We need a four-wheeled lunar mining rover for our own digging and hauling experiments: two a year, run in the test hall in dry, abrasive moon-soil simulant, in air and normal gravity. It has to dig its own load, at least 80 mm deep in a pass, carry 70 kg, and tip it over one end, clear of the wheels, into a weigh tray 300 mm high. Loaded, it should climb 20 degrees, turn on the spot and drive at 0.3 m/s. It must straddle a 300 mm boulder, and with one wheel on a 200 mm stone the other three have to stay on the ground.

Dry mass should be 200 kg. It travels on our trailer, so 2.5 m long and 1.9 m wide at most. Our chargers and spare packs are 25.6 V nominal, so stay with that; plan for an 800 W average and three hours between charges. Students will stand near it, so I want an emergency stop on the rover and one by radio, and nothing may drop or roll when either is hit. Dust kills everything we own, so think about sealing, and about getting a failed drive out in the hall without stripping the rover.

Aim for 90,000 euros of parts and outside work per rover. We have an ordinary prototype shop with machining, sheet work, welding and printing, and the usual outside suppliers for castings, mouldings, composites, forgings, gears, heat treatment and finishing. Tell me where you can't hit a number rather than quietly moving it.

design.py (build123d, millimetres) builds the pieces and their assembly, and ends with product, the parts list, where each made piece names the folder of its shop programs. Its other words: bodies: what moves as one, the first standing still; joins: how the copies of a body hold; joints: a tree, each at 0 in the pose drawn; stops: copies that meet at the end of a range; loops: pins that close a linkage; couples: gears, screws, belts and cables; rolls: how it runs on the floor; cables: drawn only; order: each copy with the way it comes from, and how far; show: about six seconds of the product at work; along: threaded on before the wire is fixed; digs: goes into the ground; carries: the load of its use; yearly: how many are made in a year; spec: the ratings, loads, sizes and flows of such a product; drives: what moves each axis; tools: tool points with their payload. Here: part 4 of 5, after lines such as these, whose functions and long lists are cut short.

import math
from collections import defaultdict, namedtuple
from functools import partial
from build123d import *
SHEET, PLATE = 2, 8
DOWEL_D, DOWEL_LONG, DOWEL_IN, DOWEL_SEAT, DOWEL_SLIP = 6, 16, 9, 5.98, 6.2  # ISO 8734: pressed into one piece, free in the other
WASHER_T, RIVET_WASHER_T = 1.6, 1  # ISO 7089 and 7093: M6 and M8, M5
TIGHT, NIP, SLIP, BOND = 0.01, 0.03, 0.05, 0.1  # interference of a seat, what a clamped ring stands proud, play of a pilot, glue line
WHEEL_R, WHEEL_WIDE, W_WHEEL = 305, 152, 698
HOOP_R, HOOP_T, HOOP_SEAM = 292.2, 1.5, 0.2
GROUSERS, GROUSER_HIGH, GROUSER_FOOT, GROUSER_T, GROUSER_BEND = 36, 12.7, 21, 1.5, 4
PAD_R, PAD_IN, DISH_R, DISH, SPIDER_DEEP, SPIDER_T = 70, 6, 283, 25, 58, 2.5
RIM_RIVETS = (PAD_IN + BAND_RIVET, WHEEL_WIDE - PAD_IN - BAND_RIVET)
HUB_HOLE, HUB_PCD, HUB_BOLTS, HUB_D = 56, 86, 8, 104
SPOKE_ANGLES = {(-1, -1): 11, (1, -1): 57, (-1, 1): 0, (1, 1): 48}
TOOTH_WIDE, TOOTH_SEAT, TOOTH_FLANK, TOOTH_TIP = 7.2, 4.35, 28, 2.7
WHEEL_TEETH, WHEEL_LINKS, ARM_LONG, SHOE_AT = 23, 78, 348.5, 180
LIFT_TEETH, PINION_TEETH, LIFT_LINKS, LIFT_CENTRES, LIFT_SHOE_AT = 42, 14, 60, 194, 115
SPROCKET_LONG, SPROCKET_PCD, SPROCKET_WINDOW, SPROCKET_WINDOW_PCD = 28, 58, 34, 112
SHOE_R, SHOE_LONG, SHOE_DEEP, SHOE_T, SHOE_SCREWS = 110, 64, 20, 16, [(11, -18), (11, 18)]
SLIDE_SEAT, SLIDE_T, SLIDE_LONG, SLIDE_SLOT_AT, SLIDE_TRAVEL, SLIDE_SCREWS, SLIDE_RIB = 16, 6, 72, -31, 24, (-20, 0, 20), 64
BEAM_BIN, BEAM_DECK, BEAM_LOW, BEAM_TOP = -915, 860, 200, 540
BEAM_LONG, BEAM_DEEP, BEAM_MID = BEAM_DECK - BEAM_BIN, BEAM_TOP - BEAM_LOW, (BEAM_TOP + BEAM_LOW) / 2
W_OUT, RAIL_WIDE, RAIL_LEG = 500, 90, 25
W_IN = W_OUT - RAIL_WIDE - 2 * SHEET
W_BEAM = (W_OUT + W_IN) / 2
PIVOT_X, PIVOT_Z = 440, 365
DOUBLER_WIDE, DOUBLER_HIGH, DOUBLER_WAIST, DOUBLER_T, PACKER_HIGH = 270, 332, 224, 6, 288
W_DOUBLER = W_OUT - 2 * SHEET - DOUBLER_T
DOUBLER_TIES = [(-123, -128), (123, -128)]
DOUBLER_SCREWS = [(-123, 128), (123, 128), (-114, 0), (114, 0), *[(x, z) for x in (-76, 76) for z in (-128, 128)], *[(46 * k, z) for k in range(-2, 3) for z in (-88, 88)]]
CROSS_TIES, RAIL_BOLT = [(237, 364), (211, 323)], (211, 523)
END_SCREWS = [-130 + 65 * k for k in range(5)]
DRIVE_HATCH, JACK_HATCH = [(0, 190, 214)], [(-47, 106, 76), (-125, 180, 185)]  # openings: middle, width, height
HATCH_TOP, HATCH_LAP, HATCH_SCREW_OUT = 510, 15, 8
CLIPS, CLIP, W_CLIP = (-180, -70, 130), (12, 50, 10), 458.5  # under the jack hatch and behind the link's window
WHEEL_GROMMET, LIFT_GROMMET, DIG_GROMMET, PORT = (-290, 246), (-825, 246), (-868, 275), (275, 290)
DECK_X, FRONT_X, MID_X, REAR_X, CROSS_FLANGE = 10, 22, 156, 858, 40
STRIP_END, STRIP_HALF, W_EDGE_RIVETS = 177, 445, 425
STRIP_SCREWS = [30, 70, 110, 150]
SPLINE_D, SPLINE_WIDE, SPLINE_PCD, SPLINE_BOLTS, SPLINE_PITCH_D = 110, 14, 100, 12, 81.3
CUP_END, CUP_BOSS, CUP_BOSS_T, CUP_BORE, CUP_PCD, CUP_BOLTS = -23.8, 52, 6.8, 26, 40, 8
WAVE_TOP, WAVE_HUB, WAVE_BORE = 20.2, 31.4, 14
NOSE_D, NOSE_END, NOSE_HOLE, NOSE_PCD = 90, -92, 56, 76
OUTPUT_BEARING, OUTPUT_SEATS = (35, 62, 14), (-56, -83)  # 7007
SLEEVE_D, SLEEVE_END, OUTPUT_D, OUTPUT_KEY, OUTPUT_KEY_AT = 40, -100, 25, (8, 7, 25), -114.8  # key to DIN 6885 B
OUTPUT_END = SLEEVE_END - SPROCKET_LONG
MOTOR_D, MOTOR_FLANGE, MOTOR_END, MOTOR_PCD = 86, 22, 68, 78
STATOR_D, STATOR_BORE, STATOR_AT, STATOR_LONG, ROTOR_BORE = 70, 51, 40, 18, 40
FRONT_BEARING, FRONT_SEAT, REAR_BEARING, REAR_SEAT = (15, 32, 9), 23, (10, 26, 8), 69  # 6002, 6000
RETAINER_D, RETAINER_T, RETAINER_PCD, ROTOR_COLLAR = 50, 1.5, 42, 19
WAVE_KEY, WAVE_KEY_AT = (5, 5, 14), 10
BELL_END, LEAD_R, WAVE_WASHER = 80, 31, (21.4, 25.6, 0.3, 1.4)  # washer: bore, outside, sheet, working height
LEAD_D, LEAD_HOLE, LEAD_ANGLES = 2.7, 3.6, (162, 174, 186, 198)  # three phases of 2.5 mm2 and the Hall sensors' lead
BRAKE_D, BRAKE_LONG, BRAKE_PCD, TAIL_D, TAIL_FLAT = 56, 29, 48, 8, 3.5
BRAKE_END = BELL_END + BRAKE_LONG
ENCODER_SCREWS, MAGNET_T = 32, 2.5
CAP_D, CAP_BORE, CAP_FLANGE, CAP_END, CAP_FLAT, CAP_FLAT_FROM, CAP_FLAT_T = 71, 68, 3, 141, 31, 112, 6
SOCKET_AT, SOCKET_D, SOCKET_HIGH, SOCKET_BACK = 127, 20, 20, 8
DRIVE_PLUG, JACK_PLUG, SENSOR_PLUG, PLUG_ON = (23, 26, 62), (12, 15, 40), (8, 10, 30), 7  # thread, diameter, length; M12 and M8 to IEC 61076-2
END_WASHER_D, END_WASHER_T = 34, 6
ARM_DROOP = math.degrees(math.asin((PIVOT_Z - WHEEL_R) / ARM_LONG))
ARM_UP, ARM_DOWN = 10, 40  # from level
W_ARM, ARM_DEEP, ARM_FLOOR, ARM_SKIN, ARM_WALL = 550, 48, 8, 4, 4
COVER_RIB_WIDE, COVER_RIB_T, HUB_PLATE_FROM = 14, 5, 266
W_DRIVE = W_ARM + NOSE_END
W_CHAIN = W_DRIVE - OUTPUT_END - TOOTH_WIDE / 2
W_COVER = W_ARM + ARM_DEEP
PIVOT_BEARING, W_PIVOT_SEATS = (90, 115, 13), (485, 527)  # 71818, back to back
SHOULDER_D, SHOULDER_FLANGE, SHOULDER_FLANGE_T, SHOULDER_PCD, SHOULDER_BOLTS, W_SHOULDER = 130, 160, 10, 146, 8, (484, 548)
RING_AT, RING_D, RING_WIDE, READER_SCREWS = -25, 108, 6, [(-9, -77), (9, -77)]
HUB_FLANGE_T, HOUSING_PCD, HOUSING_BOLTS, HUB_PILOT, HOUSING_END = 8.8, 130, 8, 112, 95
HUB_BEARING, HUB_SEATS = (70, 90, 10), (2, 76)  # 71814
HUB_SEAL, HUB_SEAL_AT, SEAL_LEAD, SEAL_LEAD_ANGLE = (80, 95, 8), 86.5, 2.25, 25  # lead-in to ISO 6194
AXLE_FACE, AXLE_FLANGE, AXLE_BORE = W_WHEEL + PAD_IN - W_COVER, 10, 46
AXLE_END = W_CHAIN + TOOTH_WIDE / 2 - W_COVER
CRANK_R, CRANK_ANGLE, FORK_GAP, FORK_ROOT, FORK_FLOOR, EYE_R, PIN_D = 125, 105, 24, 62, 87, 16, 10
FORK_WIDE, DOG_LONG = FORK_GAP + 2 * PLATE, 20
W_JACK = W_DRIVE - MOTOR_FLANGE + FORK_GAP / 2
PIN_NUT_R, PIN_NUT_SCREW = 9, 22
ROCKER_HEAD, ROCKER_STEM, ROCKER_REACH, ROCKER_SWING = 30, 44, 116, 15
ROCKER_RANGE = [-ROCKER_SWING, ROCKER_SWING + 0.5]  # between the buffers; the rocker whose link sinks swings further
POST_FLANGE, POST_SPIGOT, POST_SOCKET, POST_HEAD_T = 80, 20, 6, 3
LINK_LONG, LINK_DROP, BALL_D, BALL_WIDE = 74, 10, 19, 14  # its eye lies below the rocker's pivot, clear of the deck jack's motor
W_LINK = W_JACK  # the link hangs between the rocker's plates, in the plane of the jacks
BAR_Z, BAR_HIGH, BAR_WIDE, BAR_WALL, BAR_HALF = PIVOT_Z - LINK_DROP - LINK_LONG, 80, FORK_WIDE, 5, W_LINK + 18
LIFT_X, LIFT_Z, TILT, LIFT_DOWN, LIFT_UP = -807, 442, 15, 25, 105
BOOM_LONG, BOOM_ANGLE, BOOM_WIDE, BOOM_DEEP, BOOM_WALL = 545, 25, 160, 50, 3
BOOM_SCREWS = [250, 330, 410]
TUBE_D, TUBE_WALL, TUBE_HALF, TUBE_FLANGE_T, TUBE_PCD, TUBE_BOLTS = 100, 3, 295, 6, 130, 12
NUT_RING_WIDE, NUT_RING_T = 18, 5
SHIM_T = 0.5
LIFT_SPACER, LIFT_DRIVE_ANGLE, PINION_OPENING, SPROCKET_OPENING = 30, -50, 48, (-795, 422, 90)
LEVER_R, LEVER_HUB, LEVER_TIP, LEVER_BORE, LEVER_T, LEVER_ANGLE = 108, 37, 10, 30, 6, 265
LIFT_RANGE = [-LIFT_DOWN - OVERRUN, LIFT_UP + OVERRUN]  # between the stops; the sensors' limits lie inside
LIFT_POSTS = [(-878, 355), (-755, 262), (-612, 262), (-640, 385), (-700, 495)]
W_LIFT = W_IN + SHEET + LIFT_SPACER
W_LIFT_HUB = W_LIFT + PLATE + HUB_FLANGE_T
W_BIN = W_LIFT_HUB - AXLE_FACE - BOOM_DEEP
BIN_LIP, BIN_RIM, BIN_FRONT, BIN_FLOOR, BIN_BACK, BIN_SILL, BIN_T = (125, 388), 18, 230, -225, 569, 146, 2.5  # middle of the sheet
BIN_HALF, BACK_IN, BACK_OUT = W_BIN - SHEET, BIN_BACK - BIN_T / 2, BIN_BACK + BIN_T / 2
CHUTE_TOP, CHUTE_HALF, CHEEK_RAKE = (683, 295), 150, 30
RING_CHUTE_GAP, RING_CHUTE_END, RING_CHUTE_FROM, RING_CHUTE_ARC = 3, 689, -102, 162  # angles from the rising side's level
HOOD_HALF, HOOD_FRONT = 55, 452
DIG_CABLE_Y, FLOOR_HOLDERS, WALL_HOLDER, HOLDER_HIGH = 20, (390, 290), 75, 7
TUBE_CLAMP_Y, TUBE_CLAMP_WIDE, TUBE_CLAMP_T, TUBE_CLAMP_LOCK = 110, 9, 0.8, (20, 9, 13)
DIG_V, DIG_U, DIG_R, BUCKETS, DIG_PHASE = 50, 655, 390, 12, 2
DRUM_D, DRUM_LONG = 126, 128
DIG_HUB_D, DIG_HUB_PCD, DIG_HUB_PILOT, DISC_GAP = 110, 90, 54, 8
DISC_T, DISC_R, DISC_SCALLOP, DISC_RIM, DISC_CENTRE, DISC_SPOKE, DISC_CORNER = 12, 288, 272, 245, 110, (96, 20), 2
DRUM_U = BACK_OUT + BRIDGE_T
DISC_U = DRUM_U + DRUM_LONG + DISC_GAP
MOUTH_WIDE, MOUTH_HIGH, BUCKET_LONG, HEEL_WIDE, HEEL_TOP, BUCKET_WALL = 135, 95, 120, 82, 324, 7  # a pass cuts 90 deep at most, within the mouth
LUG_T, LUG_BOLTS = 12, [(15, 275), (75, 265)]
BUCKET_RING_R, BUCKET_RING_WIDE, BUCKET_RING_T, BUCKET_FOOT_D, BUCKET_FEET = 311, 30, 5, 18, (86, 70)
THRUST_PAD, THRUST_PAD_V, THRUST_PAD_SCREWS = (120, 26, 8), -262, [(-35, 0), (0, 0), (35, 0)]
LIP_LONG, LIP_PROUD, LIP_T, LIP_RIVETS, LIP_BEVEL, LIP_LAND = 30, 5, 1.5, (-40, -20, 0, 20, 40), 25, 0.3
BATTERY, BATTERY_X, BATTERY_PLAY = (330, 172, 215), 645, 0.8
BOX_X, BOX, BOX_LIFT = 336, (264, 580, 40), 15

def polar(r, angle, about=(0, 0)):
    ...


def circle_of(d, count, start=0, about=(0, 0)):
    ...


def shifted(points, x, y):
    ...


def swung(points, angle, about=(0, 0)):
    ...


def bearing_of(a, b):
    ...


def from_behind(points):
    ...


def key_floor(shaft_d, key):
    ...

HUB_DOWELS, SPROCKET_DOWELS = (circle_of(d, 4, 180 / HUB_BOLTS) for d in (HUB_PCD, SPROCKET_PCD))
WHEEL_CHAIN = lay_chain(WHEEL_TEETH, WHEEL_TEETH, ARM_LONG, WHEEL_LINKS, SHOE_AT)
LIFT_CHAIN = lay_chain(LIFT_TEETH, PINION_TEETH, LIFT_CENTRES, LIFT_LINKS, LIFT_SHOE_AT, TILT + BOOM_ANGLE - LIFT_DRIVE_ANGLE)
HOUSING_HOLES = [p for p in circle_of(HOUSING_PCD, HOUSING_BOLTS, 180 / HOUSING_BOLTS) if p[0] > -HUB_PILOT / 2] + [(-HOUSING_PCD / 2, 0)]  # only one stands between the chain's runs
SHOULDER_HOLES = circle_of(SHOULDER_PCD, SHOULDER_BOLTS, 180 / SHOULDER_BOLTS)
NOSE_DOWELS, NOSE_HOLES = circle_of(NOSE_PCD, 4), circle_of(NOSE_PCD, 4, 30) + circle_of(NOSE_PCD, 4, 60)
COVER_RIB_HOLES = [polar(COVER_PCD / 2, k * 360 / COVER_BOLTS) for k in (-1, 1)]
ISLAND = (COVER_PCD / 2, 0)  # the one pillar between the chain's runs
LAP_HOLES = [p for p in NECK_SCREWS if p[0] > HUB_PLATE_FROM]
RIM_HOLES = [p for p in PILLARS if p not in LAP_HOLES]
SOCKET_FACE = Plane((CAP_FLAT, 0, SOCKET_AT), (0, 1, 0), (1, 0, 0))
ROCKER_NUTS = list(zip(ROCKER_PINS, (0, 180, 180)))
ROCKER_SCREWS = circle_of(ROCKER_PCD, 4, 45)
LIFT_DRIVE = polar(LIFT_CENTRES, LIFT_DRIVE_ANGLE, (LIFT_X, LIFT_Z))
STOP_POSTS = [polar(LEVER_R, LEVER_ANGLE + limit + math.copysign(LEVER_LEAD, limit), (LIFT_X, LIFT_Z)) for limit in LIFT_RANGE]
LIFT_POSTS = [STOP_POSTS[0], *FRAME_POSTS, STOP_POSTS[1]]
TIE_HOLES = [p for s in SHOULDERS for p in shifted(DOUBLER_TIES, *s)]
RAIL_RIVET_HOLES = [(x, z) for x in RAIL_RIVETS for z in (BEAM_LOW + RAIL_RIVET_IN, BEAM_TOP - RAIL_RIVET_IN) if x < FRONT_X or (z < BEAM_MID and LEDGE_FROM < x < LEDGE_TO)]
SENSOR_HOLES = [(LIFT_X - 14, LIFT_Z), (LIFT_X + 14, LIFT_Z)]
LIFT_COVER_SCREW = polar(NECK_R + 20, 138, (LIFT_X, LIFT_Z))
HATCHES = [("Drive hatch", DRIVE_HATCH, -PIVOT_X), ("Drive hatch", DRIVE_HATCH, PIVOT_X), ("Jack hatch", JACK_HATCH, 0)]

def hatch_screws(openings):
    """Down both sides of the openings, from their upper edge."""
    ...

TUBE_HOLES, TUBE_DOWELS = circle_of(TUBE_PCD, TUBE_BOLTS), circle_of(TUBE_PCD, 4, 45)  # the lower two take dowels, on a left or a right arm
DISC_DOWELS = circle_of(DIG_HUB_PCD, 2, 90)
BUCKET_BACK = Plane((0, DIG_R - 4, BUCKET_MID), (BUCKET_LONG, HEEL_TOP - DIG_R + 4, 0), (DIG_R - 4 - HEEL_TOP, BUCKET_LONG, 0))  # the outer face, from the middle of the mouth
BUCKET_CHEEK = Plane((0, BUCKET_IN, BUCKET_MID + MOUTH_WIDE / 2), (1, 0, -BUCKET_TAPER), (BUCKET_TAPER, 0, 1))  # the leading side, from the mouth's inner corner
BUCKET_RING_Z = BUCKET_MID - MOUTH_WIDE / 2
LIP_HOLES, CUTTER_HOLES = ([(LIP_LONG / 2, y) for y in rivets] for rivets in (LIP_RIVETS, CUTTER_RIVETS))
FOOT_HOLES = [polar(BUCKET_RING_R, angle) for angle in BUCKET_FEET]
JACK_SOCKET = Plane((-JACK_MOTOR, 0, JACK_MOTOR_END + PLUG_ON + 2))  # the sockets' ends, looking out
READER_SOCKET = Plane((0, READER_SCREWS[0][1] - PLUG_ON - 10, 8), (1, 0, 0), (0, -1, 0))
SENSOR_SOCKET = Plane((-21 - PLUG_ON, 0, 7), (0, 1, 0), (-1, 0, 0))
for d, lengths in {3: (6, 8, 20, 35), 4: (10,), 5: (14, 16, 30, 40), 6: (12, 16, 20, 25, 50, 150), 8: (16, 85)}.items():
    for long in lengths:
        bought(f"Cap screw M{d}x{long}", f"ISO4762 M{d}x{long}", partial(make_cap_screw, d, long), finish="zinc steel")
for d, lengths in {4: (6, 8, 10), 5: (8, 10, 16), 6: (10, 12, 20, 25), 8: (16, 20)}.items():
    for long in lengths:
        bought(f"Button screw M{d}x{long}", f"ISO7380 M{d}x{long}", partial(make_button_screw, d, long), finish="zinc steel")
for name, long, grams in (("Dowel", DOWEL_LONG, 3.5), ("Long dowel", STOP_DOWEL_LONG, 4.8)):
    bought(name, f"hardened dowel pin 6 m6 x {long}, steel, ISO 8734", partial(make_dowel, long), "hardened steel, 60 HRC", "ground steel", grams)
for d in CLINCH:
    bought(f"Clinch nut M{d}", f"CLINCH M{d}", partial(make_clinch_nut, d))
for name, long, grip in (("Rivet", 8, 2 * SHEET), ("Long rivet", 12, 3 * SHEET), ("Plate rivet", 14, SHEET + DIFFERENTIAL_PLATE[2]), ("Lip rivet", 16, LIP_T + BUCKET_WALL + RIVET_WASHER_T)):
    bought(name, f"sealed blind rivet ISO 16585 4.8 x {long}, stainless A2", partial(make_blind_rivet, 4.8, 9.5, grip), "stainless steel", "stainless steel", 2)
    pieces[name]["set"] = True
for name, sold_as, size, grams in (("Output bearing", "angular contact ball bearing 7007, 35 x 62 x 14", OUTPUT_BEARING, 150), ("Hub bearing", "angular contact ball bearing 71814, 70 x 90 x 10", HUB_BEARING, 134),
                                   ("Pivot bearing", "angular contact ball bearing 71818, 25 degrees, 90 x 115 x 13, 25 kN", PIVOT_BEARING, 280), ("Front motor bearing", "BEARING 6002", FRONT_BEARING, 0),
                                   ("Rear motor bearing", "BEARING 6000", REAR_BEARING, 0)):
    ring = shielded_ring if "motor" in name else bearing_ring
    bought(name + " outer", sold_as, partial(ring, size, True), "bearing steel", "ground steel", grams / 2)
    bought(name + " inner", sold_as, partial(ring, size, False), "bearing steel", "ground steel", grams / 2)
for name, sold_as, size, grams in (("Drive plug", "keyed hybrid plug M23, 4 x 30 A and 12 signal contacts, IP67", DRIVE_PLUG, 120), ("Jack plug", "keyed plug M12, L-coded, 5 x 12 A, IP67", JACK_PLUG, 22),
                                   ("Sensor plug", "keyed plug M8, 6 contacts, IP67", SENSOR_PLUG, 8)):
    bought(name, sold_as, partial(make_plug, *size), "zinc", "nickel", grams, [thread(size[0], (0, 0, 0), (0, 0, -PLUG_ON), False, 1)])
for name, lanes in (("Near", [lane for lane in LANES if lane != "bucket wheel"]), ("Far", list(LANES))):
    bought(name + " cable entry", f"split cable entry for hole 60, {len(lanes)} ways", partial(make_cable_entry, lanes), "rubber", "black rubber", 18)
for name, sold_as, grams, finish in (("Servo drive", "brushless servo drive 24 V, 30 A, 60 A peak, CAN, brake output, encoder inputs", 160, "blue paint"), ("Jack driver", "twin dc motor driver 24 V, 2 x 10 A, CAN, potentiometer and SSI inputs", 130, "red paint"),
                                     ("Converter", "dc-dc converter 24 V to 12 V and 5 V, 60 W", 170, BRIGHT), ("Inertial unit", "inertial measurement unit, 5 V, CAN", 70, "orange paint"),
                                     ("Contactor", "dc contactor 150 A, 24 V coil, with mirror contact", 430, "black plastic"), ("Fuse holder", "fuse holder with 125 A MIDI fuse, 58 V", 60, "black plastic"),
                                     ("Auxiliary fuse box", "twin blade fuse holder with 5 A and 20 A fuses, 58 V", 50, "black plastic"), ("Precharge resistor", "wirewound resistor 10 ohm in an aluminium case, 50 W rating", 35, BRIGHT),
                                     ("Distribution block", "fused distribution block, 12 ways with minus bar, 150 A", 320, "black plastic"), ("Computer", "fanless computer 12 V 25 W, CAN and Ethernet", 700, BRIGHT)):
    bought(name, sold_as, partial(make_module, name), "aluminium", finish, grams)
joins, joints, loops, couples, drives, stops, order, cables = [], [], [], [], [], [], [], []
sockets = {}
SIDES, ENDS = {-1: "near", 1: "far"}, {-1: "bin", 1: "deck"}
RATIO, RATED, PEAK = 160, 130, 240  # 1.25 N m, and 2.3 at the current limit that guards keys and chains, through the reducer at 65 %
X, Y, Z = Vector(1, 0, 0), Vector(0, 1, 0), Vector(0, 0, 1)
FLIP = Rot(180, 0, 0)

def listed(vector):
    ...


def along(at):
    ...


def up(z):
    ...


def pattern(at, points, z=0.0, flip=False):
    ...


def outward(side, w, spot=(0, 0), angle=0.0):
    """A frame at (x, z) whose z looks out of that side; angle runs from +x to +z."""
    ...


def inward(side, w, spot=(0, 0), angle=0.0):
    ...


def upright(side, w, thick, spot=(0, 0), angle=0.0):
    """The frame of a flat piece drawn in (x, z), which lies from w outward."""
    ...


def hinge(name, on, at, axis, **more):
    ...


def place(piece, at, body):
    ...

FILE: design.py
class Group:
    """Copies that are put together in one place, step by step."""

    def __init__(self, name, body):
        self.name, self.body, self.steps = name, body, []

    def step(self, names, *moves):
        way = {"path": [listed(m) for m in moves]} if len(moves) > 1 else {"from": listed(moves[0].normalized()), "travel": round(moves[0].length)} if moves else {}
        self.steps.append({"put": names, **way})

    def put(self, piece, at, *moves, body=None, **held):
        name = place(piece, at, body or self.body)
        self.step([name], *moves)
        joins.extend([name, other, how] for how, others in held.items() for other in ([others] if isinstance(others, str) else others))
        return name

    def many(self, piece, frames, travel=60, body=None):
        """Copies that all come in along their own z."""
        names = [place(piece, at, body or self.body) for at in frames]
        self.step(names, along(frames[0]) * travel)
        return names

    def rivets(self, frames, *sheets, piece="Rivet"):
        joins.extend([rivet, sheet, "stake"] for rivet in self.many(piece, frames) for sheet in sheets)  # the tail is upset by its mandrel

    def clinch(self, d, frames, sheet):
        joins.extend([nut, sheet, "press"] for nut in self.many(f"Clinch nut M{d}", frames, 50))

    def bearing(self, piece, at, move, housing, turning):
        outer, inner = place(piece + " outer", at, self.body), place(piece + " inner", at, turning)
        self.step([outer, inner], move)
        if housing:
            joins.append([outer, housing, "press"])
        return inner

    def dowels(self, at, points, deep, seat, body=None, piece="Dowel"):
        """at: a frame on the face, looking out of it."""
        joins.extend([pin, seat, "press"] for pin in self.many(piece, pattern(at, points, -deep), 30, body))

    def tensioner(self, name, chain, side, w, spot, angle):
        """A chain's shoe and slide, on a plate whose back is at w. Gives the frames of the screws that clamp it."""
        at, unit = outward(side, w + SLIDE_SEAT, swung([chain.shoe], angle, spot)[0], angle + chain.facing), Group(name + " tensioner", self.body)
        unit.put("Shoe slide", at)
        unit.put("Chain shoe", at * up(SLIDE_T), along(at) * 30)
        unit.washed("Cap screw M6x25", pattern(at, SHOE_SCREWS, SLIDE_T + SHOE_T))
        self.take(unit, along(at) * 60)
        return [outward(side, w + SLIDE_SEAT + SLIDE_T, p) for p in swung(chain.screws, angle, spot)]

    def chain(self, piece, side, w, spot, angle):
        name = place(piece, upright(side, w + W_CHAIN - W_ARM, 0, spot, angle), self.body)
        self.steps.append({"put": [name], "in_place": "threaded"})
        return name

    def plug(self, piece, size, at, body, *moves):
        """Screws a plug on the socket that ends at the frame, and gives the station where its cable starts."""
        self.put(piece, at, along(at) * (PLUG_ON + 3), *moves, body=body)
        return body, (at * up(size[2] - PLUG_ON)).position, along(at)

    def washed(self, screw, frames, washer="Washer"):
        self.many(washer, frames, 150)
        self.many(screw, [at * up(WASHER_T) for at in frames], 150)

    def take(self, group, *moves):
        order.append({"group": group.name, "steps": group.steps})
        self.step(["@" + group.name], *moves)

    def end_screw(self, at, body=None):
        self.put("End washer", at, along(at) * 40, body=body)
        self.many("Button screw M8x20", [at * up(END_WASHER_T)], 40, body)

    def pin_nut(self, at):
        self.put("Pin nut", at, along(at) * 30)
        self.many("Cap screw M5x14", pattern(at, [(PIN_NUT_SCREW, 0)], PLATE))

    def flange_screws(self, at):
        """They are brought in over and under the cross tube."""
        frames = pattern(at, TUBE_HOLES, TUBE_FLANGE_T)
        for rise in (90, -10):
            self.step([place("Cap screw M5x16", f, "lift") for f in frames if (f.position - at.position).dot(Z + X * 0.7) * rise > 0], along(at) * 40, Z * rise, X * -200)


def cable(d, *stations, finish="black rubber"):
    """stations: (body, point, direction)."""
    cables.append({"d": d, "finish": finish, "through": [[body, listed(Vector(p)), listed(Vector(way).normalized())] for body, p, way in stations]})


def actuator(name, at, output, fixed, turning, heading, crank_at=None):
    """Motor, brake, encoder and strain wave set in their housings. Gives the group and the motor's two parts.

    The motor is clocked on its twelve screws so that its socket looks along the heading. The gear room is packed with grease, and the housings' faces are closed with flange sealant.
    """
    back, rotor = along(at), name + " rotor"
    clocked = max((at * Rot(0, 0, 360 * k / SPLINE_BOLTS) for k in range(SPLINE_BOLTS)), key=lambda frame: frame.x_axis.direction.dot(heading))
    sockets[name] = clocked * SOCKET_FACE.location * up(SOCKET_HIGH)
    spindle = Group(name + " spindle", rotor)
    rotor_shaft = spindle.put("Rotor shaft", clocked)
    magnets = spindle.put("Motor rotor", clocked * up(STATOR_AT), back * 80, glue=rotor_shaft)

    motor = Group(name + " motor", fixed)
    housing = motor.put("Motor housing", clocked)
    joins.append([motor.bearing("Front motor bearing", clocked * up(FRONT_SEAT), back * 60, housing, rotor), rotor_shaft, "press"])
    retainer_at = clocked * up(FRONT_SEAT + FRONT_BEARING[2])
    motor.put("Bearing retainer", retainer_at, back * 60)
    motor.many("Cap screw M3x8", pattern(retainer_at, circle_of(RETAINER_PCD, 3), RETAINER_T))
    stator = motor.put("Motor stator", clocked * up(STATOR_AT), back * 50, glue=housing)
    motor.take(spindle, back * 80)
    motor.put("Rotor spacer", clocked * up(WAVE_TOP), back * -40, body=rotor)
    motor.put("Rotor key", clocked * Pos(0, key_floor(WAVE_BORE, WAVE_KEY), WAVE_KEY_AT), clocked.y_axis.direction * 5, back * -30, body=rotor)
    wave = motor.put("Wave generator", clocked, back * -40, body=rotor)
    motor.put("Plug washer", clocked * FLIP, back * -20, body=rotor)
    motor.many("Cap screw M4x10", [clocked * up(-1.5) * FLIP], body=rotor)
    joins.append([motor.bearing("Rear motor bearing", clocked * up(REAR_SEAT), back * 60, None, rotor), rotor_shaft, "press"])
    motor.put("Wave washer", clocked * up(REAR_SEAT + REAR_BEARING[2]), back * 60)
    motor.put("End bell", clocked, back * 60)
    motor.step([place("Brake body", clocked * up(BELL_END), fixed), place("Brake disc", clocked * up(BELL_END), rotor)], back * 50)
    motor.many("Cap screw M3x35", pattern(clocked, circle_of(BRAKE_PCD, 3, 60), BRAKE_END))
    motor.put("Encoder magnet", clocked * up(BRAKE_END), back * 20, body=rotor, glue=rotor_shaft)
    motor.put("Motor encoder", clocked * up(BRAKE_END), back * 20)
    motor.many("Cap screw M3x6", pattern(clocked, circle_of(ENCODER_SCREWS, 2, 90), BRAKE_END + 2))
    motor.put("Motor cap", clocked, back * 60)
    motor.many("Cap screw M3x20", pattern(clocked, circle_of(MOTOR_PCD, 4, 45), BELL_END + CAP_FLANGE))

    unit = Group(name + " actuator", fixed)
    gear = unit.put("Gear housing", at)
    unit.dowels(at * up(NOSE_END) * FLIP, NOSE_DOWELS, DOWEL_IN, gear)
    ring = unit.bearing("Output bearing", at * up(OUTPUT_SEATS[0]), back * 90, gear, turning)
    shaft = unit.put("Output shaft", output, back * 160, body=turning, press=ring)
    unit.put("Bearing spacer", at * up(OUTPUT_SEATS[1] + OUTPUT_BEARING[2]), back * -90, body=turning)
    joins.append([unit.bearing("Output bearing", at * up(OUTPUT_SEATS[1]), back * -70, gear, turning), shaft, "press"])
    unit.put("Seal sleeve", at * up(SLEEVE_END), back * -60, body=turning)  # slides on; the end screw clamps it
    unit.put("Output seal", at * up(NOSE_END + 0.5), back * -60, press=gear)
    unit.put("Output key", output * Plane((0, key_floor(OUTPUT_D, OUTPUT_KEY), OUTPUT_KEY_AT), Z, Y).location, output.y_axis.direction * 60, body=turning)
    cup = unit.put("Flexspline", output, back * 60, body=turning)
    unit.many("Cap screw M8x16", pattern(output, circle_of(CUP_PCD, CUP_BOLTS), CUP_END + CUP_BOSS_T), body=turning)
    unit.put("Circular spline", at, back * 40)
    unit.take(motor, back * 50)
    if crank_at:
        crank = Group(name + " crank", fixed)
        crank.put("Crank", crank_at)
        crank.pin_nut(crank_at * Location((CRANK_R, 0, PLATE - FORK_WIDE), (0, 180, 0)))
        unit.take(crank, back * 160)
        unit.put("Angle ring", at * up(RING_AT), back * -120, glue=gear)
    unit.many("Cap screw M5x40" if crank_at else "Cap screw M5x30", pattern(at, circle_of(SPLINE_PCD, SPLINE_BOLTS), MOTOR_FLANGE + (PLATE if crank_at else 0)), 150)
    unit.put("Drive socket", clocked * SOCKET_FACE.location, along(sockets[name]) * 20)  # its contacts are crimped to the leads that hang out of the cap

    def inside(x, y, z, way=back):
        return fixed, (clocked * Pos(x, y, z)).position, way

    pins, across = CAP_FLAT - SOCKET_BACK, clocked.x_axis.direction
    for x, y in (polar(LEAD_R, angle) for angle in LEAD_ANGLES):
        cable(LEAD_D, inside(x, y, STATOR_AT + STATOR_LONG + 6), inside(x, y, SOCKET_AT - 12), inside(x + 15, y, SOCKET_AT + 3, across), inside(pins, y / 2, SOCKET_AT + 3, across))
    cable(2, inside(-14, 8, BRAKE_END), inside(0, 8, SOCKET_AT - 4, across), inside(pins, 4, SOCKET_AT - 4, across))
    cable(1.5, inside(0, -2, BRAKE_END + 7), inside(7, -2, SOCKET_AT - 4, across), inside(pins, -2, SOCKET_AT - 4, across))
    hinge(rotor, fixed, at.position, joint_axis(back))
    couples.append({"follows": rotor, "drive": turning, "ratio": -RATIO, "between": [wave, cup], "unit": True})
    return unit, [stator, magnets]


def joint_axis(way):
    return Y if abs(way.Y) > 0.5 else way


def hub_unit(name, at, axle_at, fixed, turning, dowel):
    """An axle on its bearings; its sprocket will preload them."""
    out, spindle, unit = along(at), Group(name + " axle", turning), Group(name + " hub", fixed)
    axle = spindle.put("Axle", axle_at)
    spindle.put("Axle sleeve", at, out * -130, press=axle)
    housing = unit.put("Hub housing", at)
    joins.extend([[axle, unit.bearing("Hub bearing", at * up(z), out * way, housing, turning), "press"] for z, way in zip(HUB_SEATS, (-40, 40))])
    unit.put("Hub seal", at * up(HUB_SEAL_AT), out * 30, press=housing)
    unit.take(spindle, out * 120)
    unit.put("Preload ring", at * up(AXLE_END), out * -30, body=turning)
    unit.dowels(axle_at * up(AXLE_FACE), HUB_DOWELS, AXLE_FLANGE, axle, turning)
    unit.dowels(axle_at * up(AXLE_END) * FLIP, from_behind(SPROCKET_DOWELS), DOWEL_IN, axle, turning, dowel)
    return unit

def wheel(name, side, spot, angle):
    """The rivets set the spiders' depth and the grousers' places, and clamp them while the glue cures on the bare faces."""
    at, out, unit = outward(side, W_WHEEL, spot, angle), Y * side, Group(name, name)
    hoop = unit.put("Rim hoop", at * Rot(0, 0, 180 / GROUSERS))
    core = Group(name + " core", name)
    spacer = core.put("Hub spacer", at * up(PAD_IN + SPIDER_T))
    core.put("Pilot ring", at * up(PAD_IN), out * -30, glue=spacer)
    inner = unit.put("Inner spider", at * up(PAD_IN) * Rot(0, 0, 90), out * -100, glue=hoop)
    unit.take(core, out * 180)
    outer = unit.put("Outer spider", at * up(WHEEL_WIDE - PAD_IN) * FLIP, out * 100, glue=hoop)
    tread = []
    for foot in (at * Rot(0, 0, 360 * k / GROUSERS) * Pos(HOOP_R + SLIP, 0, 0) for k in range(GROUSERS)):
        tread.append(unit.put("Grouser", foot, foot.x_axis.direction * 30, glue=hoop))
        rivets = unit.many("Rim rivet", [foot * Location((GROUSER_T, 0, z), (0, 90, 0)) for z in RIM_RIVETS], 30)
        joins.extend([rivet, sheet, "stake"] for rivet, spider in zip(rivets, (inner, outer)) for sheet in (tread[-1], spider))
    return unit, at, [name, *tread]


wheels, leads = [], {}


def leg(side, end):
    """Sizes of one corner: its name, pivot, the angles of arm and crank, and its actuator's frame."""
    pivot = (end * PIVOT_X, PIVOT_Z)
    arm_angle = 90 - end * (90 + ARM_DROOP)
    return f"{SIDES[side]} {ENDS[end]}", pivot, arm_angle, arm_angle + end * CRANK_ANGLE, inward(side, W_DRIVE, pivot, arm_angle)


def shoulder(beam, side, end, skin, rails):
    """The arm's housing in the beam, with the inboard bearing."""
    corner, pivot, *_ = leg(side, end)
    arm, out = corner + " arm", Y * side
    packer = beam.put("Shoulder packer", upright(side, W_DOUBLER + DOUBLER_T, SHEET, pivot), out * -120, glue=skin)
    beam.put("Shoulder doubler", upright(side, W_DOUBLER, DOUBLER_T, pivot), out * -10, X * (650 * end), glue=[packer, *rails])
    beam.many("Button screw M6x10", [outward(side, W_OUT, p) for p in shifted(DOUBLER_SCREWS, *pivot)])
    beam.many("Shoulder tie", [inward(side, W_DOUBLER, p) for p in shifted(DOUBLER_TIES, *pivot)], 120)
    beam.many("Button screw M6x20", [outward(side, W_OUT, p) for p in shifted(DOUBLER_TIES, *pivot)])
    housing = beam.put("Shoulder housing", outward(side, W_OUT, pivot), out * 40)
    beam.many("Cap screw M6x20", pattern(inward(side, W_DOUBLER, pivot), SHOULDER_HOLES), 120)
    beam.bearing("Pivot bearing", outward(side, W_PIVOT_SEATS[0], pivot), out * -120, housing, arm)
    reader = inward(side, W_DOUBLER, pivot, 90 - 90 * side)
    beam.put("Angle reader", reader, out * -120)
    beam.many("Cap screw M3x20", pattern(reader, READER_SCREWS, 16), 120)
    leads[corner + " reader"] = beam.plug("Sensor plug", SENSOR_PLUG, reader * READER_SOCKET.location, "chassis", out * -120)
    return housing


def wheel_drive(beam, side, end, housing, drawn_back):
    """The actuator goes in while the jack is drawn back, and is then pinned to it.

    Its plug swings with the arm and the rocker: at the bin end to either side of its grommet, at the deck end above the trays.
    """
    corner, pivot, _, crank_angle, at = leg(side, end)
    arm, out, head = corner + " arm", Y * side, polar(CRANK_R, crank_angle, pivot)
    unit, motor = actuator(corner, at, sprocket_frame(side, end), arm, corner + " sprocket", (Z - X) * end, inward(side, W_DRIVE - MOTOR_FLANGE, pivot, crank_angle))
    beam.take(unit, out * -220)
    beam.steps[-1]["aside"] = drawn_back
    beam.put("Fork pin", inward(side, W_JACK - FORK_WIDE / 2, head), out * -120, body=arm)
    beam.put("Pivot spacer", inward(side, W_PIVOT_SEATS[1], pivot), out * 70, body=arm)
    beam.bearing("Pivot bearing", outward(side, W_PIVOT_SEATS[1], pivot), out * 40, housing, arm)
    beam.put("Pivot seal", inward(side, W_SHOULDER[1] - 0.5, pivot), out * 60, press=housing)
    beam.put("Seal land", inward(side, W_ARM + NIP, pivot), out * 60, body=arm)
    hinge(arm, "chassis", at.position, Y * end, range=[round(-ARM_UP - ARM_DROOP), round(ARM_DOWN - ARM_DROOP)])
    hinge(corner + " sprocket", arm, at.position, Y)
    drives.append({"joint": corner + " wheel", "by": motor, "rated": RATED, "peak": PEAK, "speed": 75, "brake": True})


def sprocket_frame(side, end):
    _, pivot, arm_angle, _, _ = leg(side, end)
    return inward(side, W_DRIVE, pivot, arm_angle + bearing_of((0, 0), min(WHEEL_CHAIN.pins)))


def swing_arm(beam, side, end):
    corner, pivot, arm_angle, _, drive_at = leg(side, end)
    arm, turning, out = corner + " arm", corner + " wheel", Y * side
    at, spot = outward(side, W_ARM, pivot, arm_angle), polar(ARM_LONG, arm_angle, pivot)
    seat = arm_angle + bearing_of((ARM_LONG, 0), max(WHEEL_CHAIN.pins))
    choices = [(seat + 360 * k / WHEEL_TEETH, turn) for k in range(WHEEL_TEETH) for turn in (0, 90)]
    axle_angle, bolted = min(choices, key=lambda c: abs((sum(c) - SPOKE_ANGLES[end, side] + 30) % 60 - 30))
    beam.body = arm
    beam.put("Arm case", at, out * 60)
    beam.many("Cap screw M6x20", pattern(at, NOSE_HOLES, ARM_FLOOR), 80)
    clamp_screws = beam.tensioner(corner, WHEEL_CHAIN, side, W_ARM, pivot, arm_angle)
    hub_at, axle_at = (outward(side, W_COVER, spot, angle) for angle in (arm_angle, axle_angle))
    hub = hub_unit(corner, hub_at, axle_at, arm, turning, "Dowel")
    follower = hub.put("Axle sprocket", axle_at * up(AXLE_END - TOOTH_WIDE / 2), out * -30, body=turning)
    hub.many("Cap screw M6x20", pattern(axle_at, circle_of(SPROCKET_PCD, HUB_BOLTS), AXLE_END - TOOTH_WIDE, True), body=turning)
    hub.put("Hub plate", at * up(ARM_DEEP - SHEET), out * -40)
    driver = hub.put("Drive sprocket", sprocket_frame(side, end) * up(OUTPUT_END + TOOTH_WIDE / 2), out * -40, body=corner + " sprocket")
    chain = hub.chain("Wheel chain", side, W_ARM, pivot, arm_angle)  # laid round both sprockets on the bench, and lowered into the case with them
    beam.take(hub, out * 60)
    beam.many("Cap screw M6x25", pattern(hub_at, HOUSING_HOLES, HUB_FLANGE_T), 130)
    beam.end_screw(drive_at * up(OUTPUT_END) * FLIP, corner + " sprocket")
    beam.washed("Cap screw M6x16", clamp_screws)
    cover = Group(corner + " cover", arm)
    cover.put("Arm cover", at * up(ARM_DEEP))
    cover.put("Cover rib", at * up(ARM_DEEP - COVER_RIB_T), out * -30)
    cover.many("Button screw M5x8", pattern(at, COVER_RIB_HOLES, ARM_DEEP + SHEET))
    beam.take(cover, out * 120)  # on flange sealant, as are the hub's plate and flange
    beam.many("Button screw M5x10", pattern(at, RIM_HOLES, ARM_DEEP + SHEET), 120)
    beam.many("Button screw M5x16", pattern(at, [ISLAND, *LAP_HOLES], ARM_DEEP + SHEET), 120)
    beam.body = "chassis"
    hinge(turning, arm, outward(side, W_WHEEL + WHEEL_WIDE / 2, spot).position, Y)
    couples.append({"follows": corner + " sprocket", "drive": turning, "between": [driver, follower], "belt": chain})
    wheels.append(wheel(turning, side, spot, axle_angle + bolted))


def rocker(beam, side, skin):
    """The rocker of one side, with the two jacks that stand on it."""
    name, out, centre = SIDES[side] + " rocker", Y * side, (0, PIVOT_Z)
    beam.put("Rocker foot", inward(side, W_OUT - SHEET, centre), out * -120, glue=skin)
    unit = Group(name, name)
    hub = unit.put("Rocker hub", outward(side, W_JACK, centre))
    for frame, way in ((outward, 1), (inward, -1)):
        face = frame(side, W_JACK + way * FORK_WIDE / 2, centre)
        unit.put("Rocker plate", upright(side, W_JACK + way * (FORK_GAP + PLATE) / 2 - PLATE / 2, PLATE, centre), out * (30 * way))
        unit.many("Cap screw M5x16", pattern(face, ROCKER_SCREWS))
        unit.put("Bush", face, out * (30 * way), press=hub)
    for pin, angle in ROCKER_NUTS:
        unit.pin_nut(outward(side, W_JACK + FORK_WIDE / 2, shifted([pin], *centre)[0], angle))
    hinge(name, "chassis", (0, side * W_JACK, PIVOT_Z), Y, **({"range": ROCKER_RANGE} if side < 0 else {}))
    beam.take(unit, out * -150)
    drawn_back = {}
    for end in ENDS:
        corner, pivot, _, crank_angle, _ = leg(side, end)
        foot, head = (end * ROCKER_HEAD, PIVOT_Z + CRANK_R), polar(CRANK_R, crank_angle, pivot)
        start, tip = (Vector(x, side * W_JACK, z) for x, z in (foot, head))
        way = (tip - start).normalized()
        at = Plane(start, way.cross(Y) * end, way).location
        jack = [place("Jack body", at, corner + " jack"), place("Jack rod", at * up((tip - start).length), corner + " stroke")]
        beam.step(jack, way * 35, Z * -15, out * -120)
        beam.put("Fork pin", inward(side, W_JACK - FORK_WIDE / 2, foot), out * -90, body=name)
        hinge(corner + " jack", name, start, Y)
        joints.append({"name": corner + " stroke", "type": "slide", "on": corner + " jack", "moves": corner + " stroke", "at": listed(start), "axis": listed(way)})
        loops.append({"between": [corner + " stroke", corner + " arm"], "at": listed(tip), "axis": listed(Y)})
        drives.append({"joint": corner + " arm", "by": jack, "rated": 660, "peak": 660, "speed": 2.3, "brake": True})  # 6 kN on the shortest lever, 111; the brake is the self-locking screw
        drawn_back[end] = {jack[1]: listed(way * -40)}
        leads[corner + " jack"] = beam.plug("Jack plug", JACK_PLUG, at * JACK_SOCKET.location, corner + " jack", out * -120)
    return drawn_back


def inner_wall(side):
    """The inner skin with one bearing and one drive of the lift."""
    wall, out, axis, name = Group(SIDES[side] + " inner wall", "chassis"), Y * side, (LIFT_X, LIFT_Z), SIDES[side] + " lift"
    skin = wall.put("Inner skin", upright(side, W_IN, SHEET))
    wall.clinch(5, [outward(side, W_IN + SHEET, p) for _, size, x in HATCHES for p in shifted(hatch_screws(size), x, HATCH_TOP)], skin)
    wall.many("Grommet", [outward(side, W_IN, p) for p in (WHEEL_GROMMET, LIFT_GROMMET)])
    wall.many("Grommet" if side > 0 else "Blind grommet", [outward(side, W_IN, DIG_GROMMET)])
    wall.put(SIDES[side].title() + " cable entry", upright(side, W_IN, SHEET, PORT), out * 40, press=skin)  # its groove grips the sheet
    wall.many("Lift spacer", [outward(side, W_IN + SHEET, p) for p in LIFT_POSTS])
    wall.put("Lift plate", upright(side, W_LIFT, PLATE), out * 40)
    wall.many("Lift post", [outward(side, W_LIFT + PLATE, p) for p in LIFT_POSTS])
    wall.many("Cap screw M6x50", [inward(side, W_IN, p) for p in LIFT_POSTS])
    axle_at = inward(side, W_LIFT_HUB, axis, TILT + BOOM_ANGLE)
    wall.take(hub_unit(name, inward(side, W_LIFT_HUB, axis), axle_at, "chassis", "lift", "Long dowel"), out * 170)
    wall.many("Cap screw M6x16", pattern(outward(side, W_LIFT_HUB, axis), HOUSING_HOLES), 80)
    sprocket = wall.put("Lift sprocket", axle_at * up(AXLE_END - TOOTH_WIDE / 2), out * 60, body="lift")
    lever_at = outward(side, W_LIFT_HUB - AXLE_END + TOOTH_WIDE, axis, LEVER_ANGLE)
    lever = wall.put("Stop lever", lever_at, out * 60, body="lift")
    wall.many("Cap screw M6x25", pattern(lever_at, circle_of(SPROCKET_PCD, HUB_BOLTS), LEVER_T), body="lift")
    sleeves = wall.many("Stop sleeve", [outward(side, W_LIFT + PLATE, p) for p in STOP_POSTS])
    stops.extend({"joint": "lift", "at": angle, "between": [lever, sleeve]} for angle, sleeve in zip(LIFT_RANGE, sleeves))
    wall.put("Encoder magnet", axle_at * up(AXLE_END - TOOTH_WIDE) * FLIP, out * 40, body="lift", glue=sprocket)
    at = inward(side, W_LIFT + NOSE_END, LIFT_DRIVE)
    output = inward(side, W_LIFT + NOSE_END, LIFT_DRIVE, LIFT_DRIVE_ANGLE + bearing_of((LIFT_CENTRES, 0), max(LIFT_CHAIN.pins)))
    unit, motor = actuator(name, at, output, "chassis", name + " pinion", -X)
    wall.take(unit, out * -140)
    wall.many("Cap screw M6x20", pattern(outward(side, W_LIFT + PLATE, LIFT_DRIVE), NOSE_HOLES), 90)
    pinion = wall.put("Lift pinion", output * up(OUTPUT_END + TOOTH_WIDE / 2), out * 70, body=name + " pinion")
    wall.end_screw(at * up(OUTPUT_END) * FLIP, name + " pinion")
    wall.many("Slide spacer", [outward(side, W_LIFT + PLATE, p) for p in swung(LIFT_CHAIN.screws, LIFT_DRIVE_ANGLE, axis)])
    clamp_screws = wall.tensioner(name, LIFT_CHAIN, side, W_LIFT, axis, LIFT_DRIVE_ANGLE)
    chain = wall.chain("Lift chain", side, W_LIFT, axis, LIFT_DRIVE_ANGLE)
    wall.washed("Cap screw M6x25", clamp_screws)
    leads[name] = wall.plug("Drive plug", DRIVE_PLUG, sockets[name], "chassis", out * -60)
    hinge(name + " pinion", "chassis", at.position, Y)
    couples.append({"follows": name + " pinion", "drive": "lift", "between": [pinion, sprocket], "belt": chain})
    drives.append({"joint": "lift", "by": motor, "rated": 380, "peak": 450, "speed": 10, "brake": True})  # one in each beam, through a 3 : 1 chain
    return wall, skin


def side_beam(side):
    name, out = SIDES[side].title(), Y * side
    beam = Group(SIDES[side] + " beam", "chassis")
    skin = beam.put("Outer skin", upright(side, W_OUT - SHEET, SHEET))
    beam.clinch(5, [inward(side, W_OUT - SHEET, LIFT_COVER_SCREW)], skin)
    lower = beam.put(name + " bottom rail", Pos(0, side * W_BEAM, BEAM_LOW), out * -120, glue=skin)
    cap = Group(SIDES[side] + " top rail", "chassis")
    upper = cap.put(name + " top rail", Pos(0, side * W_BEAM, BEAM_TOP) * FLIP, glue=skin)
    cap.clinch(6, [inward(side, W_OUT - 2 * SHEET, RAIL_BOLT)], upper)
    cap.clinch(5, pattern(Pos(), [(x, side * W_EDGE_RIVETS) for x in STRIP_SCREWS], BEAM_TOP - SHEET, True), upper)
    beam.take(cap, Z * 60)
    beam.many("Button screw M6x10", [outward(side, W_OUT, RAIL_BOLT)])
    for x in CLIPS:
        beam.put("Cable clip", Pos(x, side * W_CLIP, BEAM_LOW + SHEET), Z * 40, glue=lower)
    housings = {end: shoulder(beam, side, end, skin, (upper, lower)) for end in ENDS}
    for end in ENDS:
        beam.put("Eye block", Pos(end * PIVOT_X, side * W_BEAM, BEAM_TOP - SHEET), Z * -30, out * -110, glue=upper)
        beam.put("Lifting eye", Pos(end * PIVOT_X, side * W_BEAM, BEAM_TOP), Z * 40)
    drawn_back = rocker(beam, side, skin)
    for end in ENDS:
        wheel_drive(beam, side, end, housings[end], drawn_back[end])
    beam.many("Cross tie", [inward(side, W_OUT - SHEET, p) for p in CROSS_TIES], 180)
    beam.many("Button screw M6x12", [outward(side, W_OUT, p) for p in CROSS_TIES])
    beam.put("Pivot collar", outward(side, W_IN + SHEET, (0, PIVOT_Z)), out * -120)
    wall, inner = inner_wall(side)
    beam.take(wall, out * -48, Z * -20, out * -150)
    joins.extend([inner, other, "glue"] for other in (upper, lower))
    for end, x in zip(ENDS, (BEAM_BIN, BEAM_DECK)):
        rib, at = Group(f"{SIDES[side]} {ENDS[end]} rib", "chassis"), Plane((x, side * W_BEAM, BEAM_MID), Z, X * -end).location
        rib.clinch(5, pattern(at, [(z, 0) for z in END_SCREWS], SHEET), rib.put("End rib", at, glue=[skin, inner]))
        beam.take(rib, X * (40 * end))
    cover = Group(SIDES[side] + " lift cover", "chassis")
    cover.put("Lift cover", upright(side, W_OUT, SHEET))
    sensor = inward(side, W_OUT, (LIFT_X, LIFT_Z))
    cover.put("Lift sensor", sensor, out * -30)
    leads[SIDES[side] + " lift sensor"] = cover.plug("Sensor plug", SENSOR_PLUG, sensor * SENSOR_SOCKET.location, "chassis", out * -30)
    cover.many("Button screw M4x8", [outward(side, W_OUT + SHEET, p) for p in SENSOR_HOLES])
    beam.take(cover, out * 40)
    beam.many("Button screw M6x12", [outward(side, W_OUT + SHEET, p) for p in LIFT_POSTS])
    beam.many("Button screw M5x8", [outward(side, W_OUT + SHEET, LIFT_COVER_SCREW)])
    beam.many("Button screw M6x12", [inward(side, W_IN, p) for p in TIE_HOLES + CROSS_TIES])
    for bar, high in ((upper, True), (lower, False)):
        beam.rivets([inward(side, W_IN, p) for p in RAIL_RIVET_HOLES if (p[1] > BEAM_MID) == high], inner, bar)
    post = inward(side, W_IN, (0, PIVOT_Z))
    beam.put("Rocker post", post * FLIP, out * -100)  # takes the place of the plain pin that has carried the rocker so far
    beam.many("Cap screw M8x85", [post * up(POST_HEAD_T)], 110)
    for piece, size, x in HATCHES:
        over_socket = [along(sockets[leg(side, round(x / PIVOT_X))[0]]) * 8.5] if size == DRIVE_HATCH else []
        lid = beam.put(piece, upright(side, W_IN - SHEET, SHEET, (x, HATCH_TOP)), out * -45, *over_socket, out * -60)
        beam.many("Button screw M5x8", [inward(side, W_IN - SHEET, p) for p in shifted(hatch_screws(size), x, HATCH_TOP)], 100)
        if size == DRIVE_HATCH:
            beam.put("Dust ring", inward(side, W_IN - SHEET, (x, PIVOT_Z)), out * -100, glue=lid)
    for end, x in zip(ENDS, (BEAM_BIN, BEAM_DECK)):
        corner, *_ = leg(side, end)
        face = Plane((x, side * W_BEAM, BEAM_MID), Z, X * end).location
        beam.put("End plate", face, X * (30 * end))
        beam.many("Button screw M5x8", pattern(face, [(z, 0) for z in END_SCREWS], SHEET))
        leads[corner] = beam.plug("Drive plug", DRIVE_PLUG, sockets[corner], corner + " arm", out * -160)
        swing_arm(beam, side, end)
    return beam, {"inner": inner, "upper": upper, "lower": lower}


def differential():
    """The bar and the two links that make the rockers turn opposite ways."""
    unit, at = Group("differential", "differential"), Plane((ROCKER_REACH, 0, BAR_Z), Y, X).location
    bar = unit.put("Differential bar", at)
    hub = unit.put("Differential hub", at * up(-FORK_WIDE / 2), X * 60, glue=bar)
    for face in (at * up(FORK_WIDE / 2), at * FLIP * up(FORK_WIDE / 2)):
        unit.put("Bush", face, along(face) * 30, press=hub)
    hinge("differential", "chassis", at.position, X)
    for side, name in SIDES.items():
        low, high, out = Vector(ROCKER_REACH, side * W_LINK, BAR_Z), Vector(ROCKER_REACH, side * W_LINK, BAR_Z + LINK_LONG), Y * side
        foot, head = Plane(low, Z, X).location, Plane(high, -Z, Y).location
        link = Group(name + " link", name + " link")
        link.step([place("Male rod end", head, link.body), place("Male rod end ball", head, name + " rocker")])
        link.put("Jam nut", Pos(low + Z * 43), Z * -40)
        link.step([place("Female rod end", foot, link.body), place("Female rod end ball", foot, "differential")], Z * -40)
        unit.take(link, out * 60)
        for frame in (foot, foot * FLIP):
            unit.put("Link spacer", frame * up(BALL_WIDE / 2), out * 40)
        unit.put("Fork pin", foot * FLIP * up(FORK_WIDE / 2), X * -70)
        unit.put("Pin washer", foot * up(FORK_WIDE / 2), X * 30)
        unit.put("Lock nut M8", foot * up(FORK_WIDE / 2 + WASHER_T), X * 30)
        joints.append({"name": link.body, "type": "ball", "on": name + " rocker", "moves": link.body, "at": listed(high), "axis": listed(Z)})
        loops.append({"between": [link.body, "differential"], "type": "ball", "at": listed(low), "axis": listed(X)})
    return unit, bar


def cross_tube(rover, name, spot, half, rings):
    """It drops on to two dowels in each arm, and the shims follow it."""
    unit, angle = Group(name, "lift"), TILT + BOOM_ANGLE
    tube = unit.put("Cross tube", inward(1, TUBE_HALF, spot))
    faces = [inward(side, half, spot, angle + 90) for side in SIDES]
    for face, ring in zip(faces, rings):
        unit.put("Tube flange", face * up(SHIM_T), along(face) * -30, weld=tube)  # TIG fillet, in a jig
        rover.dowels(face * up(half - W_BIN), TUBE_DOWELS[1:3], BOOM_WALL + NUT_RING_T, ring, "lift")
    rover.take(unit, faces[0].x_axis.direction * 400)
    for face in faces:
        rover.put("Tube shim", face, face.x_axis.direction * 400, body="lift")
        rover.flange_screws(face * up(SHIM_T))
    return tube


MODULE_AT = outward(-1, 0, (LIFT_X, LIFT_Z), TILT)
U, V = MODULE_AT.x_axis.direction, MODULE_AT.y_axis.direction


def in_module(u, v, y=0.0):
    return (MODULE_AT * Pos(u, v, -y)).position


def on_dig_axis(u):
    return Plane(in_module(u, DIG_V), Y, U).location


FRONT_WALL = Plane(in_module(BIN_FRONT, BIN_FLOOR, DIG_CABLE_Y), in_module(*BIN_LIP) - in_module(BIN_FRONT, BIN_FLOOR), -Y).location * Rot(-90, 0, 0)  # x runs up it from the floor
HOLDERS = [at * up(BIN_T / 2) for at in (*[Plane(in_module(u, BIN_FLOOR, DIG_CABLE_Y), -U, -V).location for u in FLOOR_HOLDERS], FRONT_WALL * Pos(WALL_HOLDER, 0))]


def bucket_wheel():
    at, unit = on_dig_axis(DISC_U) * Rot(0, 0, DIG_PHASE), Group("bucket wheel", "bucket wheel")
    flange = SPROCKET_LONG - DISC_GAP - DISC_T
    unit.dowels(at * up(DISC_T) * FLIP, DISC_DOWELS, flange, unit.put("Bucket hub", at * up(-DISC_GAP)))
    unit.put("Bucket disc", at, U * -40)
    unit.many("Cap screw M6x20", pattern(at, circle_of(DIG_HUB_PCD, 6), DISC_T + flange))
    feet = []
    for k in range(BUCKETS):
        turned, one = at * Rot(0, 0, 360 * k / BUCKETS), Group(f"bucket {k + 1}", "bucket wheel")
        shell = one.put("Bucket", turned)
        feet += pattern(turned, FOOT_HOLES, BUCKET_RING_Z, True)
        joins.extend([insert, shell, "press"] for insert in one.many("Insert", feet[-len(FOOT_HOLES):]))
        for piece, face, holes in (("Cutting lip", turned * BUCKET_BACK.location, LIP_HOLES), ("Side cutter", turned * BUCKET_CHEEK.location, CUTTER_HOLES)):
            edge = one.put(piece, face, along(face) * 30)
            one.step([place("Rivet washer", frame, one.body) for frame in pattern(face, holes, -BUCKET_WALL, True)], along(face) * -6, turned.x_axis.direction * -60)
            one.rivets(pattern(face, holes, LIP_T), edge, shell, piece="Lip rivet")
        unit.take(one, turned.y_axis.direction * 200)
        unit.washed("Button screw M6x25", pattern(turned, LUG_BOLTS, -LUG_T, True), "Large washer")
    unit.put("Bucket ring", at * up(BUCKET_RING_Z) * FLIP, U * -40)
    unit.many("Sunk screw M5x12", [foot * up(BUCKET_RING_T) for foot in feet])
    return unit


def welded_bin():
    """TIG fillets, stitched."""
    wall = Group("back wall", "lift")
    back = wall.put("Bin back", MODULE_AT)
    wall.clinch(6, pattern(on_dig_axis(BACK_IN), SHOULDER_HOLES, flip=True), back)
    hood = wall.put("Motor hood", on_dig_axis(HOOD_FRONT), U * -60, weld=back)
    front = wall.put("Hood front", on_dig_axis(HOOD_FRONT - BIN_T), U * -30, weld=hood)
    wall.put("Drive bridge", on_dig_axis(BACK_OUT) * Rot(0, 0, 90), U * 160, weld=back)
    cheeks = [wall.put("Chute cheek", upright(side, CHUTE_HALF, BIN_T, (LIFT_X, LIFT_Z), TILT), V * 200, weld=back) for side in SIDES]
    wall.put("Ring chute", on_dig_axis(BACK_OUT) * Rot(0, 0, RING_CHUTE_FROM), U * 160, weld=[back, cheeks[1]])
    hopper = Group("bin", "lift")
    shell = hopper.put("Bin shell", MODULE_AT, weld=[back, hood, front])
    hopper.take(wall, U * 160)
    for side in SIDES:
        hopper.put("Bin side", upright(side, BIN_HALF, SHEET, (LIFT_X, LIFT_Z), TILT), Y * (30 * side), weld=[shell, back])
    for holder in HOLDERS:
        hopper.put("Cable holder", holder, along(holder) * 100, glue=shell)
    return hopper


def digging_module(rover):
    axis, angle = (LIFT_X, LIFT_Z), TILT + BOOM_ANGLE
    head, rings = polar(BOOM_LONG, angle, axis), {0: [], BOOM_LONG: []}
    for side, name in SIDES.items():
        at, arm = outward(side, W_BIN, axis, angle), Group(name + " bin arm", "lift")
        tube = arm.put("Bin arm", at)
        arm.put("Nut strip", at * up(BOOM_WALL), at.x_axis.direction * 400, glue=tube)
        for x, way in ((0, -1), (BOOM_LONG, 1)):
            rings[x].append(arm.put("Nut ring", at * Pos(x, 0, BOOM_WALL), at.x_axis.direction * (170 * way), glue=tube))
        face = at * up(BOOM_DEEP) * FLIP
        arm.put("Pilot ring", face, Y * (-80 * side), glue=tube)
        rover.take(arm, Y * (-15 * side), Z * 400)
        rover.many("Cap screw M6x12", pattern(face, circle_of(HUB_PCD, HUB_BOLTS), BOOM_WALL), 80, "lift")
    torque_tube = cross_tube(rover, "torque tube", axis, W_BIN, rings[0])
    clamp = place("Tube clamp", MODULE_AT * up(-TUBE_CLAMP_Y), "lift")  # carries the bucket drive's cable where its loop starts
    rover.steps.append({"put": [clamp], "in_place": "opened"})
    joins.append([clamp, torque_tube, "clamp"])

    hopper, pad = welded_bin(), on_dig_axis(BACK_OUT) * Pos(0, THRUST_PAD_V - DIG_V)
    hopper.put("Thrust pad", pad, U * 160)
    hopper.many("Button screw M4x10", pattern(pad, THRUST_PAD_SCREWS, -BIN_T, True), 150)
    drum, at = Group("bucket drive", "lift"), on_dig_axis(DRUM_U + DRUM_LONG - PLATE + NOSE_END) * FLIP
    drum.put("Drive drum", on_dig_axis(DRUM_U))
    unit, motor = actuator("bucket wheel", at, at * Rot(0, 0, 180 - DIG_PHASE), "lift", "bucket wheel", -V)
    drum.take(unit, U * -160)
    drum.many("Button screw M6x20", pattern(on_dig_axis(DRUM_U + DRUM_LONG), NOSE_HOLES))
    hopper.take(drum, U * 260)
    hopper.many("Cap screw M6x20", pattern(on_dig_axis(DRUM_U), SHOULDER_HOLES, SHOULDER_FLANGE_T), 180)
    leads["bucket wheel"] = hopper.plug("Drive plug", DRIVE_PLUG, sockets["bucket wheel"], "lift", V * -280)
    hopper.take(bucket_wheel(), U * 160)
    hopper.end_screw(at * up(OUTPUT_END) * FLIP, "bucket wheel")
    rover.take(hopper, V * 900)
    for side in SIDES:
        rover.many("Button screw M5x10", pattern(inward(side, BIN_HALF, axis, angle), [(x, 0) for x in BOOM_SCREWS]), body="lift")
    cross_tube(rover, "head tube", head, BIN_HALF, rings[BOOM_LONG])
    hinge("bucket wheel", "lift", in_module(DIG_U, DIG_V), U)
    drives.append({"joint": "bucket wheel", "by": motor, "rated": RATED, "peak": PEAK, "speed": 90, "brake": True})


BOX_AT = Pos(BOX_X, 0, BEAM_LOW + BOX_LIFT)
BATTERIES_AT = [Pos(BATTERY_X, side * BATTERY[1] / 2, BEAM_LOW + SHEET) for side in SIDES]
REAR_AT = Plane((REAR_X, 0, 0), -Y, -X).location
